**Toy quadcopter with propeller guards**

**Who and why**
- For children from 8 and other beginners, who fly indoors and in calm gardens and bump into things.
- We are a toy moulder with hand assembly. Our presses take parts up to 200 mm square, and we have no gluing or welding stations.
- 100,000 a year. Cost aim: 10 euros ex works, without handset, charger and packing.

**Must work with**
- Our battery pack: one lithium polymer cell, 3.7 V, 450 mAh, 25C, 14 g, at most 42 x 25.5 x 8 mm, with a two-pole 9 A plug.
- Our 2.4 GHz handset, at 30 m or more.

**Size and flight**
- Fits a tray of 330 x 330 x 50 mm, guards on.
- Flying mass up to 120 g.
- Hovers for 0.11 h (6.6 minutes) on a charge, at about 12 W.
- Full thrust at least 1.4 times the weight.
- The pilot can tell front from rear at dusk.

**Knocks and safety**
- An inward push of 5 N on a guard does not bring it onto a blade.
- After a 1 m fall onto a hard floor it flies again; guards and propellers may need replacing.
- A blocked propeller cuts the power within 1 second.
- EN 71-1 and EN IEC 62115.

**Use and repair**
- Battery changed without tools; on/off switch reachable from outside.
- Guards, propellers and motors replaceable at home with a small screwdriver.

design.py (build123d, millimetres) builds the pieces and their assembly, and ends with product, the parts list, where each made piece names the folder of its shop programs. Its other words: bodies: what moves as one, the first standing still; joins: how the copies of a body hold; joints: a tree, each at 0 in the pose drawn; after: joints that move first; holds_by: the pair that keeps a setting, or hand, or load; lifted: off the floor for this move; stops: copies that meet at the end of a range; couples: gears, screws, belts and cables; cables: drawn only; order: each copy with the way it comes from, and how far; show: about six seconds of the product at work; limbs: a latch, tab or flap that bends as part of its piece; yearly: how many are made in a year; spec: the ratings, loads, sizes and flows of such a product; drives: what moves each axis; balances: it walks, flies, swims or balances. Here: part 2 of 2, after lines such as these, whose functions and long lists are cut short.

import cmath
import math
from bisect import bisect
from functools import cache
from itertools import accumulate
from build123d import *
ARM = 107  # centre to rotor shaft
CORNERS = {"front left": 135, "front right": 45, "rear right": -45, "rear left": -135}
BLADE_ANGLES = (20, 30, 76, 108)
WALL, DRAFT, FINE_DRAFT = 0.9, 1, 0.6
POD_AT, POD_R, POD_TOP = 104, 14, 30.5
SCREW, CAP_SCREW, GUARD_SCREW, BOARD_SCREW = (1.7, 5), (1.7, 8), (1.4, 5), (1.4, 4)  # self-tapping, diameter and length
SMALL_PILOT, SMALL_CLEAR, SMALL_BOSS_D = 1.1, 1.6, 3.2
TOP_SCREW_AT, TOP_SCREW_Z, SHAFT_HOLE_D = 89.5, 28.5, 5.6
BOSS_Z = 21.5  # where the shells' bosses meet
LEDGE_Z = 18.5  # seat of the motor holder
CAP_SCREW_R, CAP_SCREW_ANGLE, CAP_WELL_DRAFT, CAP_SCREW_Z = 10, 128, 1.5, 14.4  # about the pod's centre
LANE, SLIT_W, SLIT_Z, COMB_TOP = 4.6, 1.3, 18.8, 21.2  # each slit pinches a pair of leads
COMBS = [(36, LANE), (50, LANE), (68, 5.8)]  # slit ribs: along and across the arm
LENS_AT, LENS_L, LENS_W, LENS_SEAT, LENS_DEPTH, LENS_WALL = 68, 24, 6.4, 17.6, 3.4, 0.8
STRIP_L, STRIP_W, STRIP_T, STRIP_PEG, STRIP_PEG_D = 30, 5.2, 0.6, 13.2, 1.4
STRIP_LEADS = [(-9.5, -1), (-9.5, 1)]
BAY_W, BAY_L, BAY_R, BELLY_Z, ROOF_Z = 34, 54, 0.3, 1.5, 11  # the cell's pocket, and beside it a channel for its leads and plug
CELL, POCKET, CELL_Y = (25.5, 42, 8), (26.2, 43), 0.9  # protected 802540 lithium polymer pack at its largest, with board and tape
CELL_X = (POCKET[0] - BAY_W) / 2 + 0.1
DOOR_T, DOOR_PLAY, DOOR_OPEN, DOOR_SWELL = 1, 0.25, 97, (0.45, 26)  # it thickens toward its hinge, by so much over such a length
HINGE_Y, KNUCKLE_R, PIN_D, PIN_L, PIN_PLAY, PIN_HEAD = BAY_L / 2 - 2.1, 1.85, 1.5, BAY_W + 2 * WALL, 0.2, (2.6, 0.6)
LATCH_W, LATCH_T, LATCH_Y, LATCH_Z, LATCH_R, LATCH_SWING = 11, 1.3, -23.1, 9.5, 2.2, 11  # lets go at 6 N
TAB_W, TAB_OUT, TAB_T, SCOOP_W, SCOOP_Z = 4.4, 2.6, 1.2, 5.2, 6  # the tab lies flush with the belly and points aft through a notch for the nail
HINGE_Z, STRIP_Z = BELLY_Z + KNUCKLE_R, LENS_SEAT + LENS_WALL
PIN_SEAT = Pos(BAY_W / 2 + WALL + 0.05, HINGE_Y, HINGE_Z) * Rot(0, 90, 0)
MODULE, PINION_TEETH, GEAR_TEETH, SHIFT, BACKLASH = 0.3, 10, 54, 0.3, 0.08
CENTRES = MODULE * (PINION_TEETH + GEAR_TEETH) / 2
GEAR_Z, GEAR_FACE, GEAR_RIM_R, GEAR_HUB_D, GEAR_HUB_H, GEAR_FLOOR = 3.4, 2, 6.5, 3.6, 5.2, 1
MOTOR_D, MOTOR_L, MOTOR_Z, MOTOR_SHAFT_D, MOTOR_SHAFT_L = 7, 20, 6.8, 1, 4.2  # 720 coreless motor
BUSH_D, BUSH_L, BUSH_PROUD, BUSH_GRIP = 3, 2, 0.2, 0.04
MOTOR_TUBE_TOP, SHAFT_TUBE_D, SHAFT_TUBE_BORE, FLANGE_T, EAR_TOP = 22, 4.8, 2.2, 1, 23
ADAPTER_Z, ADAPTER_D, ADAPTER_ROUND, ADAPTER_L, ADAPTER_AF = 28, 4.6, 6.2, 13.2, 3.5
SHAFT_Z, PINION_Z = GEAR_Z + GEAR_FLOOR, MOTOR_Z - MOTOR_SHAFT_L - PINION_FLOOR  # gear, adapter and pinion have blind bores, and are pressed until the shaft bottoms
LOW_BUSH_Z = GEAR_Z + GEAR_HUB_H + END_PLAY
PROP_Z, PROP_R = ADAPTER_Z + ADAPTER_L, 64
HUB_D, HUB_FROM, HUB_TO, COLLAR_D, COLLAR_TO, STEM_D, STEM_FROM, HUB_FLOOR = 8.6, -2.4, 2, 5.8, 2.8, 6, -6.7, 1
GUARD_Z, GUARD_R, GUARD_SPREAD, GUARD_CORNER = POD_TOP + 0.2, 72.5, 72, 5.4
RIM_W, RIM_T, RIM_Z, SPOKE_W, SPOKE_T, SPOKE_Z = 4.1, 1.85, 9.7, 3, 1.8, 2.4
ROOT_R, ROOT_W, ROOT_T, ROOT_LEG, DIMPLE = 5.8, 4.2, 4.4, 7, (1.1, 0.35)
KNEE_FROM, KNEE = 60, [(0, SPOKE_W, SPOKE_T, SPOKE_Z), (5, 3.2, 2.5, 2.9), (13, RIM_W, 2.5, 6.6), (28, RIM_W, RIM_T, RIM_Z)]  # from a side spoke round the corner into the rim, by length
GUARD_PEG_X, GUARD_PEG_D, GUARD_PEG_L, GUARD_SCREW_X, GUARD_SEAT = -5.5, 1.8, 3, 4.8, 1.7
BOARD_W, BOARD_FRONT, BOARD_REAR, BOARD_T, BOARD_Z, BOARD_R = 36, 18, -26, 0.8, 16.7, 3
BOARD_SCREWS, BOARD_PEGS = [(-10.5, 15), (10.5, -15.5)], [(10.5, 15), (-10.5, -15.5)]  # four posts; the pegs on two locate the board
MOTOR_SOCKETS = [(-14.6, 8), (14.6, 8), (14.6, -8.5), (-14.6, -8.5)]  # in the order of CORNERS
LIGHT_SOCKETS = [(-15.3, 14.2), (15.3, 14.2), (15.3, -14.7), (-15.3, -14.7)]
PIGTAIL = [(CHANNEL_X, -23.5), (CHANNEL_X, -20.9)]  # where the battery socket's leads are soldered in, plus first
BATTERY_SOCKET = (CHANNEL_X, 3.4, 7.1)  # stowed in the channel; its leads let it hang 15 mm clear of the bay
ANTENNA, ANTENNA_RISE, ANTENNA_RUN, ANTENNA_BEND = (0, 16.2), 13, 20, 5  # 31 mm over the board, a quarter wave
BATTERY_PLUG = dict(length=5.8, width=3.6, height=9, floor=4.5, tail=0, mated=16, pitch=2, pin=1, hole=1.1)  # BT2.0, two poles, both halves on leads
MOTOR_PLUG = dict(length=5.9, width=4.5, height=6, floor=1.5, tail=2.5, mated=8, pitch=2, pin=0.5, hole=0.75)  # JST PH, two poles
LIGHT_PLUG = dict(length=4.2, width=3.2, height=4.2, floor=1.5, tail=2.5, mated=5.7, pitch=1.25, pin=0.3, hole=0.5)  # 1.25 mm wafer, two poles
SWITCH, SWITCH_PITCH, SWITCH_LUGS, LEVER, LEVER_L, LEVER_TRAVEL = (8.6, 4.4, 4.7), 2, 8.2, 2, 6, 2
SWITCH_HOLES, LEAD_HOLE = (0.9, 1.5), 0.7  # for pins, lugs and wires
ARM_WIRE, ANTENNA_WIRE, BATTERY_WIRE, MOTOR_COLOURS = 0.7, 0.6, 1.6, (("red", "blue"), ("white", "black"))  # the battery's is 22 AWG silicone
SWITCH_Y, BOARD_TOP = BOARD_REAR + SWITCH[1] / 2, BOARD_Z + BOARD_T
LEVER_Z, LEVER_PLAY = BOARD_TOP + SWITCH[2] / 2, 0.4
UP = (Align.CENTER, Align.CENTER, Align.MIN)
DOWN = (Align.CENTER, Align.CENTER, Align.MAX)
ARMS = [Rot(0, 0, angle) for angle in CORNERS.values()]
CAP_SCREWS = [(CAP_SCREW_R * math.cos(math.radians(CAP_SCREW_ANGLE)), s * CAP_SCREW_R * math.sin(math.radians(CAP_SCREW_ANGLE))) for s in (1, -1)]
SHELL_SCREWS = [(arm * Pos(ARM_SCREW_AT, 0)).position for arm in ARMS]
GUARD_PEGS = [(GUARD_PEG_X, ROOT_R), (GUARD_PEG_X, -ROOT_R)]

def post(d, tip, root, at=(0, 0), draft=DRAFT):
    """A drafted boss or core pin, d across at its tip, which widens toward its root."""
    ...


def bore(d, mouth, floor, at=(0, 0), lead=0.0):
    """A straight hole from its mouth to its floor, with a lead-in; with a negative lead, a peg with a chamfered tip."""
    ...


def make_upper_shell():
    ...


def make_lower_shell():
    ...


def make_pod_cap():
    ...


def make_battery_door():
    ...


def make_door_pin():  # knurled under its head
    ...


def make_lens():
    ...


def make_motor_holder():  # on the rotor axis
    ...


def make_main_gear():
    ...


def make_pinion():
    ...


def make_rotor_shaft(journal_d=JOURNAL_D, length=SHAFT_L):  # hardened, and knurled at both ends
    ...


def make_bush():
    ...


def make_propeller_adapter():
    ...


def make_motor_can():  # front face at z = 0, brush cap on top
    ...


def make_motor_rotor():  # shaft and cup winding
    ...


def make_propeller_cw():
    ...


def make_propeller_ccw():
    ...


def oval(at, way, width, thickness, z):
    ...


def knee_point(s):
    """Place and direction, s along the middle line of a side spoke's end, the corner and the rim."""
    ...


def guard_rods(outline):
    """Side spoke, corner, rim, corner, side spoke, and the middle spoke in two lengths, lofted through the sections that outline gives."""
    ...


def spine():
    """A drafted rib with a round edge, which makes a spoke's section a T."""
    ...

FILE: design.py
def make_guard():
    with BuildPart() as guard:
        with BuildSketch():  # horseshoe round the propeller's stem
            with BuildLine():
                CenterArc((0, 0), ROOT_R, -90, 180)
                for s in (1, -1):
                    Line((0, s * ROOT_R), (-ROOT_LEG, s * ROOT_R))
                offset(amount=ROOT_W / 2)
            make_face()
        extrude(amount=ROOT_T)
        fillet(guard.edges().group_by(Axis.Z)[-1], ROOT_W / 2 - 0.4)
        add(post(SMALL_BOSS_D + 0.2, GUARD_SEAT, 0, (GUARD_SCREW_X, 0)))
        for rod in guard_rods(oval):
            add(rod)
        with PolarLocations(0, 3, -GUARD_SPREAD, 3 * GUARD_SPREAD):
            add(spine())
        corner_at, _, corner_t, corner_z = KNEE[2]
        corner = knee_point(corner_at)[0]
        dimples = [(GUARD_R - RIM_W / 2 + 0.3, 0, RIM_Z + RIM_T / 2), *((corner.real, s * corner.imag, corner_z + corner_t / 2) for s in (1, -1))]
        add([post(DIMPLE[0], z - DIMPLE[1], z + 1, (x, y), 15) for x, y, z in dimples], mode=Mode.SUBTRACT)
        for at in GUARD_PEGS:
            add(post(GUARD_PEG_D - 0.1, -GUARD_PEG_L, 0, at))
        add(post(2 * GUARD_SCREW[0], GUARD_SEAT, ROOT_T + 1, (GUARD_SCREW_X, 0)) + bore(SMALL_CLEAR, ROOT_T, 0, (GUARD_SCREW_X, 0)), mode=Mode.SUBTRACT)
    return guard.part


# ---------------------------------------------------------------- boards
def pin_places(plug, at):
    return [(at[0], at[1] + s * plug["pitch"] / 2) for s in (1, -1)]


SWITCH_PINS = [(k * SWITCH_PITCH, 0) for k in (-1, 0, 1)]
SWITCH_FEET = [(s * SWITCH_LUGS / 2, 0) for s in (1, -1)]


def make_control_board():
    with BuildPart() as board:
        with BuildSketch():
            with Locations((0, (BOARD_FRONT + BOARD_REAR) / 2)):
                RectangleRounded(BOARD_W, BOARD_FRONT - BOARD_REAR, BOARD_R)
            holes = [(SMALL_CLEAR, BOARD_SCREWS + BOARD_PEGS), (LEAD_HOLE, [ANTENNA]), (BATTERY_PLUG["hole"], PIGTAIL),
                     (SWITCH_HOLES[0], [(x, SWITCH_Y) for x, _ in SWITCH_PINS]), (SWITCH_HOLES[1], [(x, SWITCH_Y) for x, _ in SWITCH_FEET]),
                     *((plug["hole"], pin_places(plug, at)) for plug, places in ((MOTOR_PLUG, MOTOR_SOCKETS), (LIGHT_PLUG, LIGHT_SOCKETS)) for at in places)]
            for d, places in holes:
                with Locations(*places):
                    Circle(d / 2, mode=Mode.SUBTRACT)
        extrude(amount=BOARD_T)
    return board.part


def make_light_strip():
    with BuildPart() as strip:
        with BuildSketch():
            RectangleRounded(STRIP_L, STRIP_W, 1)
            with GridLocations(2 * STRIP_PEG, 0, 2, 1):
                Circle(STRIP_PEG_D / 2 + 0.05, mode=Mode.SUBTRACT)
            with Locations(*STRIP_LEADS):
                Circle(LEAD_HOLE / 2, mode=Mode.SUBTRACT)
        extrude(amount=STRIP_T)
    return strip.part


# ---------------------------------------------------------------- bought parts
def make_screw(d, length):
    head_d, head_h = 1.88 * d, 0.83 * d
    with BuildPart() as screw:
        with BuildSketch(Plane.XZ) as half:
            Polygon((0, -length), (0.1 * d, -length), (d / 2, 0.8 * d - length), (d / 2, 0), (head_d / 2, 0), (head_d / 2, head_h), (0, head_h), align=None)
            fillet(half.vertices().group_by(Axis.Y)[-1].sort_by(Axis.X)[-1], 0.4 * d)
        revolve(axis=Axis.Z)
        with BuildSketch(Plane.XY.offset(head_h)):
            Rectangle(d, 0.25 * d)
            Rectangle(0.25 * d, d)
        extrude(amount=-0.5 * d, mode=Mode.SUBTRACT)
    return screw.part


def make_socket(plug):
    with BuildPart() as socket:
        Box(plug["length"], plug["width"], plug["height"], align=UP)
        with Locations((0, 0, plug["floor"])):
            Box(plug["length"] - 1, plug["width"] - 1, plug["height"], align=UP, mode=Mode.SUBTRACT)
            with Locations((0, plug["width"] / 2)):  # keyway
                Box(plug["pitch"], 2, plug["height"], align=UP, mode=Mode.SUBTRACT)
        with Locations((0, 0, -plug["tail"])), GridLocations(plug["pitch"], 0, 2, 1):
            Cylinder(plug["pin"] / 2, plug["tail"] + plug["height"] - 1, align=UP)
    return socket.part


def make_plug(plug):
    with BuildPart() as housing:
        with Locations((0, 0, plug["floor"])):
            Box(plug["length"] - 1, plug["width"] - 1, plug["mated"] - plug["floor"], align=UP)
            with Locations((0, plug["width"] / 4)):  # key
                Box(plug["pitch"] - 0.2, plug["width"] / 2, plug["mated"] - plug["floor"], align=UP)
            with GridLocations(plug["pitch"], 0, 2, 1):
                Cylinder(plug["pin"] / 2, plug["height"] - plug["floor"] - 0.8, align=UP, mode=Mode.SUBTRACT)
        with Locations((0, 0, plug["mated"])):
            Box(plug["length"], plug["width"] - 1, 0.8, align=DOWN)
    return housing.part


def make_switch_body():
    with BuildPart() as body:
        Box(*SWITCH, align=UP)
        with Locations((0, 0, SWITCH[2] / 2)):
            Box(2 * LEVER + LEVER_TRAVEL, 2.1, LEVER + 0.1, mode=Mode.SUBTRACT)
            Box(LEVER + LEVER_TRAVEL + 0.1, SWITCH[1], LEVER + 0.1, align=(Align.CENTER, Align.MAX, Align.CENTER), mode=Mode.SUBTRACT)
        for d, places in zip(SWITCH_HOLES, (SWITCH_PINS, SWITCH_FEET)):
            with Locations(*places):
                Cylinder(d / 2 - 0.1, 2.5, align=DOWN)
    return body.part


def make_switch_lever():
    with BuildPart() as lever:
        Box(2 * LEVER, 2, LEVER)
        Box(LEVER, SWITCH[1] / 2 + LEVER_L, LEVER, align=(Align.CENTER, Align.MAX, Align.CENTER))
        chamfer(lever.edges().group_by(Axis.Y)[0], 0.3)
    return lever.part


def make_antenna():
    with BuildPart() as antenna:
        with BuildLine(Plane.YZ) as way:
            FilletPolyline((0, -BOARD_T), (0, ANTENNA_RISE), (-ANTENNA_RUN, ANTENNA_RISE), radius=ANTENNA_BEND)
        with BuildSketch(Plane.XY.offset(-BOARD_T)):
            Circle(ANTENNA_WIRE / 2)
        sweep(path=way.line)
    return antenna.part


def make_battery():
    with BuildPart() as cell:
        Box(*CELL, align=UP)
        fillet(cell.edges().filter_by(Axis.Y), 1.5)
    return cell.part


# ---------------------------------------------------------------- wiring
def lead(d, colour, corners):
    """A wire along straight runs, bent at each corner to a radius of three diameters."""
    corners = [Vector(p) for p in corners]
    ways = [(q - p).normalized() for p, q in zip(corners, corners[1:])]
    through = [(corners[0], ways[0])]
    for corner, before, after in zip(corners[1:], ways, ways[1:]):
        reach = max(3 * d * math.tan(math.radians(before.get_angle(after)) / 2), d)
        through += [(corner - before * reach, before), (corner + after * reach, after)]
    through.append((corners[-1], ways[-1]))
    return {"d": d, "finish": f"{colour} plastic", "through": [["frame", [round(v, 2) for v in p], [round(v, 3) for v in way]] for p, way in through]}


def arm_leads(k):
    """The motor's and the light's pair of one arm. Each keeps to its own side, pinched in the slits of the ribs.
    The motor's pair leaves the middle of its rear cap, runs down beside the sleeve and passes the fork on the holder's tail."""
    spot = lambda a, b, z: (ARMS[k] * Pos(a, b, z)).position
    across = lambda p: (ARMS[k].inverse() * Pos(p)).position.Y
    side = 1 if across(MOTOR_SOCKETS[k]) > 0 else -1
    outward = lambda pins: sorted(pins, key=lambda p: side * across(p))
    motor_at, motor_end, half, leads = ARM - CENTRES, MOTOR_Z + MOTOR_L, ARM_WIRE / 2, []
    slit_z, fork_z, over_can, drop_at = SLIT_Z + half + 0.05, LEDGE_Z + FLANGE_T + half + 0.05, motor_end + 3.1 * ARM_WIRE, TOP_SCREW_AT + 3.5
    (first, _), (second, _), (third, wide_lane) = COMBS
    for e, pin, colour in zip((-half, half), outward(pin_places(MOTOR_PLUG, MOTOR_SOCKETS[k])), MOTOR_COLOURS[k % 2][::side]):
        lane, wide, top = side * (LANE + e), side * (wide_lane + e), BOARD_TOP + MOTOR_PLUG["mated"]
        leads.append(lead(ARM_WIRE, colour, [spot(motor_at + e, side * e, motor_end), spot(motor_at + e, side * e, over_can), spot(drop_at + e, lane, over_can), spot(drop_at + e, lane, fork_z),
                                             spot(TOP_SCREW_AT - 4, lane, fork_z), spot(third + 4, wide, slit_z), spot(third - 4, wide, slit_z), spot(second + 4, lane, slit_z),
                                             spot(first - 3, lane, slit_z), spot(first - 10, lane, top + 3), (*pin, top + 3), (*pin, top)]))
    for e, pin, colour in zip((half, -half), outward(pin_places(LIGHT_PLUG, LIGHT_SOCKETS[k])), ("red", "black")[::side]):
        lane, top, (x, y) = -side * (LANE + e), BOARD_TOP + LIGHT_PLUG["mated"], STRIP_LEADS[(side * e < 0)]
        leads.append(lead(ARM_WIRE, colour, [spot(LENS_AT + x, y, STRIP_Z + STRIP_T), spot(LENS_AT + x, y, STRIP_Z + STRIP_T + 3.8), spot(second + 2.5, lane, slit_z),
                                             spot(first - 3, lane, slit_z), spot(first - 9, lane * 0.7, top + 3 - e), (*pin, top + 3 - e), (*pin, top)]))
    return leads


def battery_leads():
    """The cell's pair runs over the door's knuckle to the plug; the socket's pair runs aft in the channel, behind its wall, and up to the board. Each is about 30 mm long."""
    (x, socket_y, middle), cell_end, leads = BATTERY_SOCKET, CELL_Y + CELL[1] / 2, []
    for (_, hole_y), s, colour in zip(PIGTAIL, (-1, 1), ("red", "black")):
        z = middle + s * BATTERY_PLUG["pitch"] / 2
        leads.append(lead(BATTERY_WIRE, colour, [(CELL_X - 8.5, cell_end, z), (CELL_X - 1, HINGE_Y - 0.3, z), (x, HINGE_Y - 0.3, z), (x, socket_y + BATTERY_PLUG["mated"], z)]))
        leads.append(lead(BATTERY_WIRE, colour, [(x, socket_y, z), (x, hole_y, z), (x, hole_y, BOARD_Z)]))
    return leads


if __name__ == "__main__":
    pods = [arm * Pos(ARM, 0, 0) for arm in ARMS]
    motors = [pod * Pos(-CENTRES, 0, 0) for pod in pods]
    rotors = [Pos(pod.position) * Rot(0, 0, angle) for pod, angle in zip(pods, BLADE_ANGLES)]
    lights = [arm * Pos(LENS_AT, 0, LENS_SEAT) for arm in ARMS]
    motor_sockets, light_sockets = ([Pos(x, y, BOARD_TOP) * Rot(0, 0, math.copysign(90, x)) for x, y in places] for places in (MOTOR_SOCKETS, LIGHT_SOCKETS))
    battery_place, flipped = Pos(BATTERY_SOCKET) * Rot(-90, 0, 90), Rot(180, 0, 0)
    cap, lens, strip, holder, bush, shaft = make_pod_cap(), make_lens(), make_light_strip(), make_motor_holder(), make_bush(), make_rotor_shaft()
    gear, pinion, adapter, can, armature = make_main_gear(), make_pinion(), make_propeller_adapter(), make_motor_can(), make_motor_rotor()
    clockwise, anticlockwise, guard = make_propeller_cw(), make_propeller_ccw(), make_guard()
    screw, cap_screw, guard_screw, board_screw = (make_screw(*size) for size in (SCREW, CAP_SCREW, GUARD_SCREW, BOARD_SCREW))
    motor_socket, motor_plug, light_socket, light_plug = make_socket(MOTOR_PLUG), make_plug(MOTOR_PLUG), make_socket(LIGHT_PLUG), make_plug(LIGHT_PLUG)
    assembly = Compound(children=[
        Location() * make_lower_shell(),  # Lower shell-1
        Location() * make_upper_shell(),  # Upper shell-1
        *[arm * Pos(POD_AT, 0, 0) * cap for arm in ARMS],  # Pod cap
        *[place * lens for place in lights[:2]],  # Green lens
        *[place * lens for place in lights[2:]],  # Red lens
        *[place * Pos(0, 0, LENS_WALL) * strip for place in lights],  # Light strip
        *[pod * holder for pod in pods],  # Motor holder
        *[pod * Pos(0, 0, z) * bush for z in (LOW_BUSH_Z, ADAPTER_Z - BUSH_L) for pod in pods],  # Bush
        *[pod * Pos(0, 0, SHAFT_Z) * shaft for pod in pods],  # Rotor shaft
        *[pod * Pos(0, 0, GEAR_Z) * gear for pod in pods],  # Main gear
        *[rotor * Pos(0, 0, ADAPTER_Z) * adapter for rotor in rotors],  # Propeller adapter
        *[motor * Pos(0, 0, MOTOR_Z) * can for motor in motors[::2]],  # Motor A can
        *[motor * Pos(0, 0, MOTOR_Z) * armature for motor in motors[::2]],  # Motor A rotor
        *[motor * Pos(0, 0, MOTOR_Z) * can for motor in motors[1::2]],  # Motor B can
        *[motor * Pos(0, 0, MOTOR_Z) * armature for motor in motors[1::2]],  # Motor B rotor
        *[motor * Pos(0, 0, PINION_Z) * Rot(0, 0, 180 / PINION_TEETH) * pinion for motor in motors],  # Pinion
        *[rotor * Pos(0, 0, PROP_Z) * clockwise for rotor in rotors[::2]],  # Propeller CW
        *[rotor * Pos(0, 0, PROP_Z) * anticlockwise for rotor in rotors[1::2]],  # Propeller CCW
        *[rotor * Pos(0, 0, PROP_Z + HUB_FLOOR) * screw for rotor in rotors],  # Propeller screw
        *[pod * Pos(0, 0, GUARD_Z) * guard for pod in pods],  # Guard
        *[pod * Pos(GUARD_SCREW_X, 0, GUARD_Z + GUARD_SEAT) * guard_screw for pod in pods],  # Guard screw
        *[arm * Pos(TOP_SCREW_AT, 0, TOP_SCREW_Z) * screw for arm in ARMS],  # Pod screw
        *[arm * Pos(POD_AT + x, y, CAP_SCREW_Z) * flipped * cap_screw for arm in ARMS for x, y in CAP_SCREWS],  # Cap screw
        *[Pos(at.X, at.Y, BOSS_Z - 1) * flipped * screw for at in SHELL_SCREWS],  # Shell screw
        Pos(0, 0, BOARD_Z) * make_control_board(),  # Control board-1
        *[Pos(x, y, BOARD_TOP) * board_screw for x, y in BOARD_SCREWS],  # Board screw
        *[place * motor_socket for place in motor_sockets],  # Motor socket
        *[place * motor_plug for place in motor_sockets],  # Motor plug
        *[place * light_socket for place in light_sockets],  # Light socket
        *[place * light_plug for place in light_sockets],  # Light plug
        battery_place * make_socket(BATTERY_PLUG),  # Battery socket-1
        battery_place * make_plug(BATTERY_PLUG),  # Battery plug-1
        Pos(*ANTENNA, BOARD_TOP) * make_antenna(),  # Antenna-1
        Pos(0, SWITCH_Y, BOARD_TOP) * make_switch_body(),  # Power switch-1
        Pos(-LEVER_TRAVEL / 2, SWITCH_Y, LEVER_Z) * make_switch_lever(),  # Switch lever-1

        Pos(CELL_X, CELL_Y, BELLY_Z + DOOR_T) * make_battery(),  # Battery-1
        Location() * make_battery_door(),  # Battery door-1
        PIN_SEAT * make_door_pin(),  # Door pin-1
    ])


def copies(name, count=4, first=1):
    return [f"{name}-{k}" for k in range(first, first + count)]


def each_corner(a, b):
    """A and B take turns round the craft."""
    return [f"{a}-1", f"{b}-1", f"{a}-2", f"{b}-2"]


def put(names, way, travel):
    return {"put": names, "from": way, "travel": travel}


RED, ABOVE, BELOW = "#d21f32 plastic", [0, 0, 1], [0, 0, -1]
CANS, ARMATURES, PROPELLERS = each_corner("Motor A can", "Motor B can"), each_corner("Motor A rotor", "Motor B rotor"), each_corner("Propeller CW", "Propeller CCW")
LENSES = [*copies("Green lens", 2), *copies("Red lens", 2)]
MOTOR_A, MOTOR_B = (f"coreless brushed DC motor 720, 3.7 V 1.7 A, 50000 rpm, knurled shaft, {way}"  # the way it turns, seen from its shaft
                    for way in ("clockwise, red and blue leads", "anticlockwise, black and white leads"))
SLIDE_SWITCH = "slide switch SK12D02, right angle, 6 mm lever, with detent, 50 V 0.5 A"
TAPPING, CAP_TAPPING, GUARD_TAPPING, BOARD_TAPPING = (f"TAPPING {d}x{length}" for d, length in (SCREW, CAP_SCREW, GUARD_SCREW, BOARD_SCREW))
QUARTER = list(zip(CORNERS, range(1, 5), CANS, ARMATURES, PROPELLERS))


def spin(turns, seconds, steady=True):
    """Turns of each rotor in its own direction, counted from the start."""
    return {"move": {f"{corner} rotor": 360 * n for corner, n in zip(CORNERS, turns)}, "seconds": seconds, "steady": steady}


product = {
    "name": "Toy quadcopter with propeller guards",
    "yearly": 100000,
    "pieces": {
        "Lower shell": {"folder": "lower_shell", "material": "ABS", "finish": "white plastic"},
        "Upper shell": {"folder": "upper_shell", "material": "ABS", "finish": RED},
        "Pod cap": {"folder": "pod_cap", "material": "PP", "finish": RED},
        "Battery door": {"folder": "battery_door", "material": "PP", "finish": "white plastic"},
        "Door pin": {"folder": "door_pin", "material": "stainless steel 304", "finish": "stainless steel"},
        "Green lens": {"folder": "lens", "material": "PS", "finish": "#35b48a plastic"},  # both lenses are tinted and let the light through
        "Red lens": {"folder": "lens", "material": "PS", "finish": "#f0605a plastic"},
        "Light strip": {"folder": "light_strip", "material": "FR4", "finish": "white plastic"},
        "Control board": {"folder": "control_board", "material": "FR4", "finish": "#1c6b3c plastic"},
        "Motor holder": {"folder": "motor_holder", "material": "ABS", "finish": "white plastic"},
        "Bush": {"bought": "plain bearing 1.5 x 3 x 2, sintered bronze, oiled", "material": "sintered bronze", "finish": "bronze"},
        "Rotor shaft": {"folder": "rotor_shaft", "material": "steel C45", "finish": "steel"},
        "Main gear": {"folder": "main_gear", "material": "acetal (POM)", "finish": "white plastic"},
        "Pinion": {"folder": "pinion", "material": "PA6", "finish": "white plastic"},
        "Propeller adapter": {"folder": "propeller_adapter", "material": "acetal (POM)", "finish": "white plastic"},
        "Propeller CW": {"folder": "propeller_cw", "material": "PP", "finish": "#e4e6e4 plastic"},
        "Propeller CCW": {"folder": "propeller_ccw", "material": "PP", "finish": "#e4e6e4 plastic"},
        "Guard": {"folder": "guard", "material": "ABS", "finish": "#e6e7ec plastic"},
        "Motor A can": {"bought": MOTOR_A, "finish": "nickel", "material": "steel", "grams": 2.7},
        "Motor A rotor": {"bought": MOTOR_A, "finish": "steel", "material": "steel", "grams": 0.6},
        "Motor B can": {"bought": MOTOR_B, "finish": "nickel", "material": "steel", "grams": 2.7},
        "Motor B rotor": {"bought": MOTOR_B, "finish": "steel", "material": "steel", "grams": 0.6},
        "Battery": {"bought": "lithium polymer battery 802540, 3.7 V 450 mAh 25C, with protection board and thermistor", "finish": "aluminium", "grams": 14},
        "Power switch": {"bought": SLIDE_SWITCH, "finish": "steel", "grams": 0.3},
        "Switch lever": {"bought": SLIDE_SWITCH, "finish": "black plastic", "grams": 0.05},
        "Motor socket": {"bought": "JST PH socket B2B-PH-K, 2 poles", "finish": "white plastic", "material": "PA6", "grams": 0.13},
        "Motor plug": {"bought": "JST PH plug PHR-2", "finish": "white plastic", "material": "PA6", "grams": 0.1},
        "Light socket": {"bought": "1.25 mm socket 53047-0210, 2 poles", "finish": "white plastic", "material": "PA6", "grams": 0.05},
        "Light plug": {"bought": "1.25 mm plug 51021-0200", "finish": "white plastic", "material": "PA6", "grams": 0.04},
        "Battery socket": {"bought": "BT2.0 battery socket on leads, 2 poles, 9 A", "finish": "white plastic", "material": "PA6", "grams": 0.5},
        "Battery plug": {"bought": "BT2.0 battery plug, 2 poles, 9 A", "finish": "red plastic", "material": "PA6", "grams": 0.1},
        "Antenna": {"bought": "2.4 GHz wire antenna, 31 mm", "finish": "white plastic", "material": "copper", "grams": 0.04},
        "Propeller screw": {"bought": TAPPING, "finish": "blackened steel"},  # carries lift only: the hexagon drives, and the formed thread locks
        "Pod screw": {"bought": TAPPING},
        "Cap screw": {"bought": CAP_TAPPING},
        "Shell screw": {"bought": TAPPING},
        "Guard screw": {"bought": GUARD_TAPPING},
        "Board screw": {"bought": BOARD_TAPPING},
    },
    "bodies": {
        "frame": ["Lower shell-1", "Upper shell-1"],
        **{f"{corner} rotor": [f"Rotor shaft-{k}", f"Main gear-{k}", f"Propeller adapter-{k}", propeller, f"Propeller screw-{k}"] for corner, k, _, _, propeller in QUARTER},
        **{f"{corner} motor": [armature, f"Pinion-{k}"] for corner, k, _, armature, _ in QUARTER},
        "door": ["Battery door-1"],
        "lever": ["Switch lever-1"],
    },
    "joins": [
        *(join for _, k, can, armature, _ in QUARTER for join in (
            [f"Bush-{k}", f"Motor holder-{k}", "press"], [f"Bush-{k + 4}", f"Motor holder-{k}", "press"], [can, f"Motor holder-{k}", "press"],
            [f"Pinion-{k}", armature, "press"], [f"Main gear-{k}", f"Rotor shaft-{k}", "press"], [f"Propeller adapter-{k}", f"Rotor shaft-{k}", "press"],
            [f"Motor socket-{k}", "Control board-1", "solder"], [f"Light socket-{k}", "Control board-1", "solder"],
            [f"Motor plug-{k}", f"Motor socket-{k}", "press"], [f"Light plug-{k}", f"Light socket-{k}", "press"])),  # all plugs hold by their contacts' springs and pull out by hand
        ["Battery plug-1", "Battery socket-1", "press"], ["Power switch-1", "Control board-1", "solder"],
        ["Antenna-1", "Control board-1", "solder"], ["Door pin-1", "Lower shell-1", "press"],
    ],
    "joints": [
        *({"name": f"{corner} {part}", "type": "hinge", "on": "frame", "moves": f"{corner} {part}", "at": list((ARMS[k - 1] * Pos(a, 0, LEDGE_Z)).position), "axis": [0, 0, (-1) ** k]}
          for corner, k, *_ in QUARTER for part, a in (("rotor", ARM), ("motor", ARM - CENTRES))),
        {"name": "door", "type": "hinge", "on": "frame", "moves": "door", "at": [0, HINGE_Y, HINGE_Z], "axis": [1, 0, 0], "range": [0, DOOR_OPEN], "lifted": True,
         "after": {"latch": LATCH_SWING}, "holds_by": ["Battery door-1", "Lower shell-1"]},  # the latch's barbs lie over the bay's catches; open, the door hangs free
        {"name": "power switch", "type": "slide", "on": "frame", "moves": "lever", "at": [0, SWITCH_Y, LEVER_Z], "axis": [1, 0, 0], "range": [0, LEVER_TRAVEL],
         "holds_by": ["Switch lever-1", "Power switch-1"]},
    ],
    "limbs": [{"name": "latch", "of": "Battery door-1", "box": [[-LATCH_W / 2 - 0.3, -BAY_L / 2 - WALL - TAB_OUT - 0.3, 0], [LATCH_W / 2 + 0.3, LATCH_Y, LATCH_Z]],
               "at": [0, LATCH_Y - LATCH_R + LATCH_T / 2, LATCH_Z], "axis": [1, 0, 0], "range": [0, LATCH_SWING]}],  # the whole U bends, not only its outer leg
    "stops": [{"joint": "door", "at": angle, "between": ["Battery door-1", "Lower shell-1"]} for angle in (0, DOOR_OPEN)]
    + [{"joint": "power switch", "at": end, "between": ["Switch lever-1", "Power switch-1"]} for end in (0, LEVER_TRAVEL)],
    "couples": [{"follows": f"{corner} motor", "drive": f"{corner} rotor", "ratio": -GEAR_TEETH / PINION_TEETH, "between": [f"Pinion-{k}", f"Main gear-{k}"]} for corner, k, *_ in QUARTER],
    # At the rotor: hover takes 3 mN m at 4950 rpm and 1 A. On 3.7 V the motor gives 1.1 mN m at 34300 rpm and 1.65 A, so through 54 : 10 at 85%
    # 5 mN m at 6350 rpm: 170 g of lift in all, 1.6 times the weight. It bears 1.2 A, 3.5 mN m, for a whole flight.
    "drives": [{"joint": f"{corner} rotor", "by": [can, armature], "rated": 0.0035, "peak": 0.005, "speed": 38000, "brake": False} for corner, _, can, armature, _ in QUARTER],
    "balances": True,
    # Rails. BAT: the cell, 3.7 V, 3.3 A in hover and 8.1 A at most (plug 9 A, cell 11 A), by the battery leads to J1.
    #   2V8: from BAT through the slide switch SW1 and the regulator U4, 50 mA, for the controller U1, the six-axis sensor U2 and the 2.4 GHz receiver U3.
    #   VM: BAT behind the P-channel switch Q5, source on BAT, which SW1 turns on through Q7, so SW1 carries only the logic's current; off cuts everything.
    # Motors: from VM by their pairs to J2 - J5, switched low by Q1 - Q4 with Schottky diodes. No brakes or encoders.
    #   A winding has 0.7 ohm: it takes 1.7 A at full speed, and would take 5.3 A blocked. Each has a shunt of 20 milliohms, R21 - R24, on an analogue input of U1,
    #   which trims the pulses to 2 A, the rating of its plug, and stops all four if one stays at that limit for half a second.
    # Lights: 18 mA each, from VM by their pairs to J6 - J9, switched low by Q6. The antenna stands on U3's matching network.
    "cables": [*(wire for k in range(4) for wire in arm_leads(k)), *battery_leads()],
    "order": [
        put(["Lower shell-1"], ABOVE, 30),
        put(LENSES, ABOVE, 20),
        put(copies("Light strip"), ABOVE, 20),
        *(step for corner, k, can, armature, _ in QUARTER for step in (
            {"group": f"{corner} spindle", "steps": [{"put": [f"Main gear-{k}"]}, put([f"Rotor shaft-{k}"], ABOVE, 10)]},
            {"group": f"{corner} geared motor", "steps": [{"put": [can, armature]}, put([f"Pinion-{k}"], BELOW, 8)]},
            {"group": f"{corner} drive", "steps": [{"put": [f"Motor holder-{k}"]}, put([f"Bush-{k}"], BELOW, 10), put([f"Bush-{k + 4}"], ABOVE, 6), put([f"@{corner} spindle"], BELOW, 35),
                                                   put([f"Propeller adapter-{k}"], ABOVE, 12), put([f"@{corner} geared motor"], ABOVE, 45)]},  # pressed home, the adapter leaves the end play
            put([f"@{corner} drive"], ABOVE, 45))),
        {"group": "board", "steps": [{"put": ["Control board-1"]}, put([*copies("Motor socket"), *copies("Light socket"), "Antenna-1"], ABOVE, 10),
                                     put(["Power switch-1", "Switch lever-1"], ABOVE, 10)]},  # the battery socket's leads are soldered in too
        put(["@board"], ABOVE, 35),
        put(copies("Board screw", len(BOARD_SCREWS)), ABOVE, 30),
        put([*copies("Motor plug"), *copies("Light plug")], ABOVE, 25),
        put(["Upper shell-1"], ABOVE, 30),
        put(copies("Shell screw", len(SHELL_SCREWS)), BELOW, 30),
        put(copies("Pod screw"), ABOVE, 20),
        put(copies("Pod cap"), BELOW, 25),
        put(copies("Cap screw", 8), BELOW, 30),
        put(copies("Guard"), ABOVE, 20),
        put(copies("Guard screw"), ABOVE, 20),
        put(PROPELLERS, ABOVE, 15),
        put(copies("Propeller screw"), ABOVE, 10),
        {"group": "battery connector", "steps": [{"put": ["Battery socket-1"]}, put(["Battery plug-1"], [0, 1, 0], 8)]},  # plugged together outside the bay
        put(["Battery-1"], BELOW, 20),
        put(["@battery connector"], BELOW, 20),
        put(["Battery door-1"], BELOW, 15),
        put(["Door pin-1"], [1, 0, 0], 42),
    ],
    "show": [{"light": True, "seconds": 0.3},
             spin((1, 1, 1, 1), 1, False), spin((5, 5, 5, 5), 1.5), spin((9, 7, 7, 9), 1), spin((13, 9, 11, 11), 1), spin((14, 10, 12, 12), 1, False),
             {"move": {"power switch": LEVER_TRAVEL}, "seconds": 0.3}, {"light": False, "seconds": 0.1}],
    "spec": {"size": [296, 296, 44], "grams": 92, "volts": 3.7, "watts": 12, "run_hours": 0.11},
}
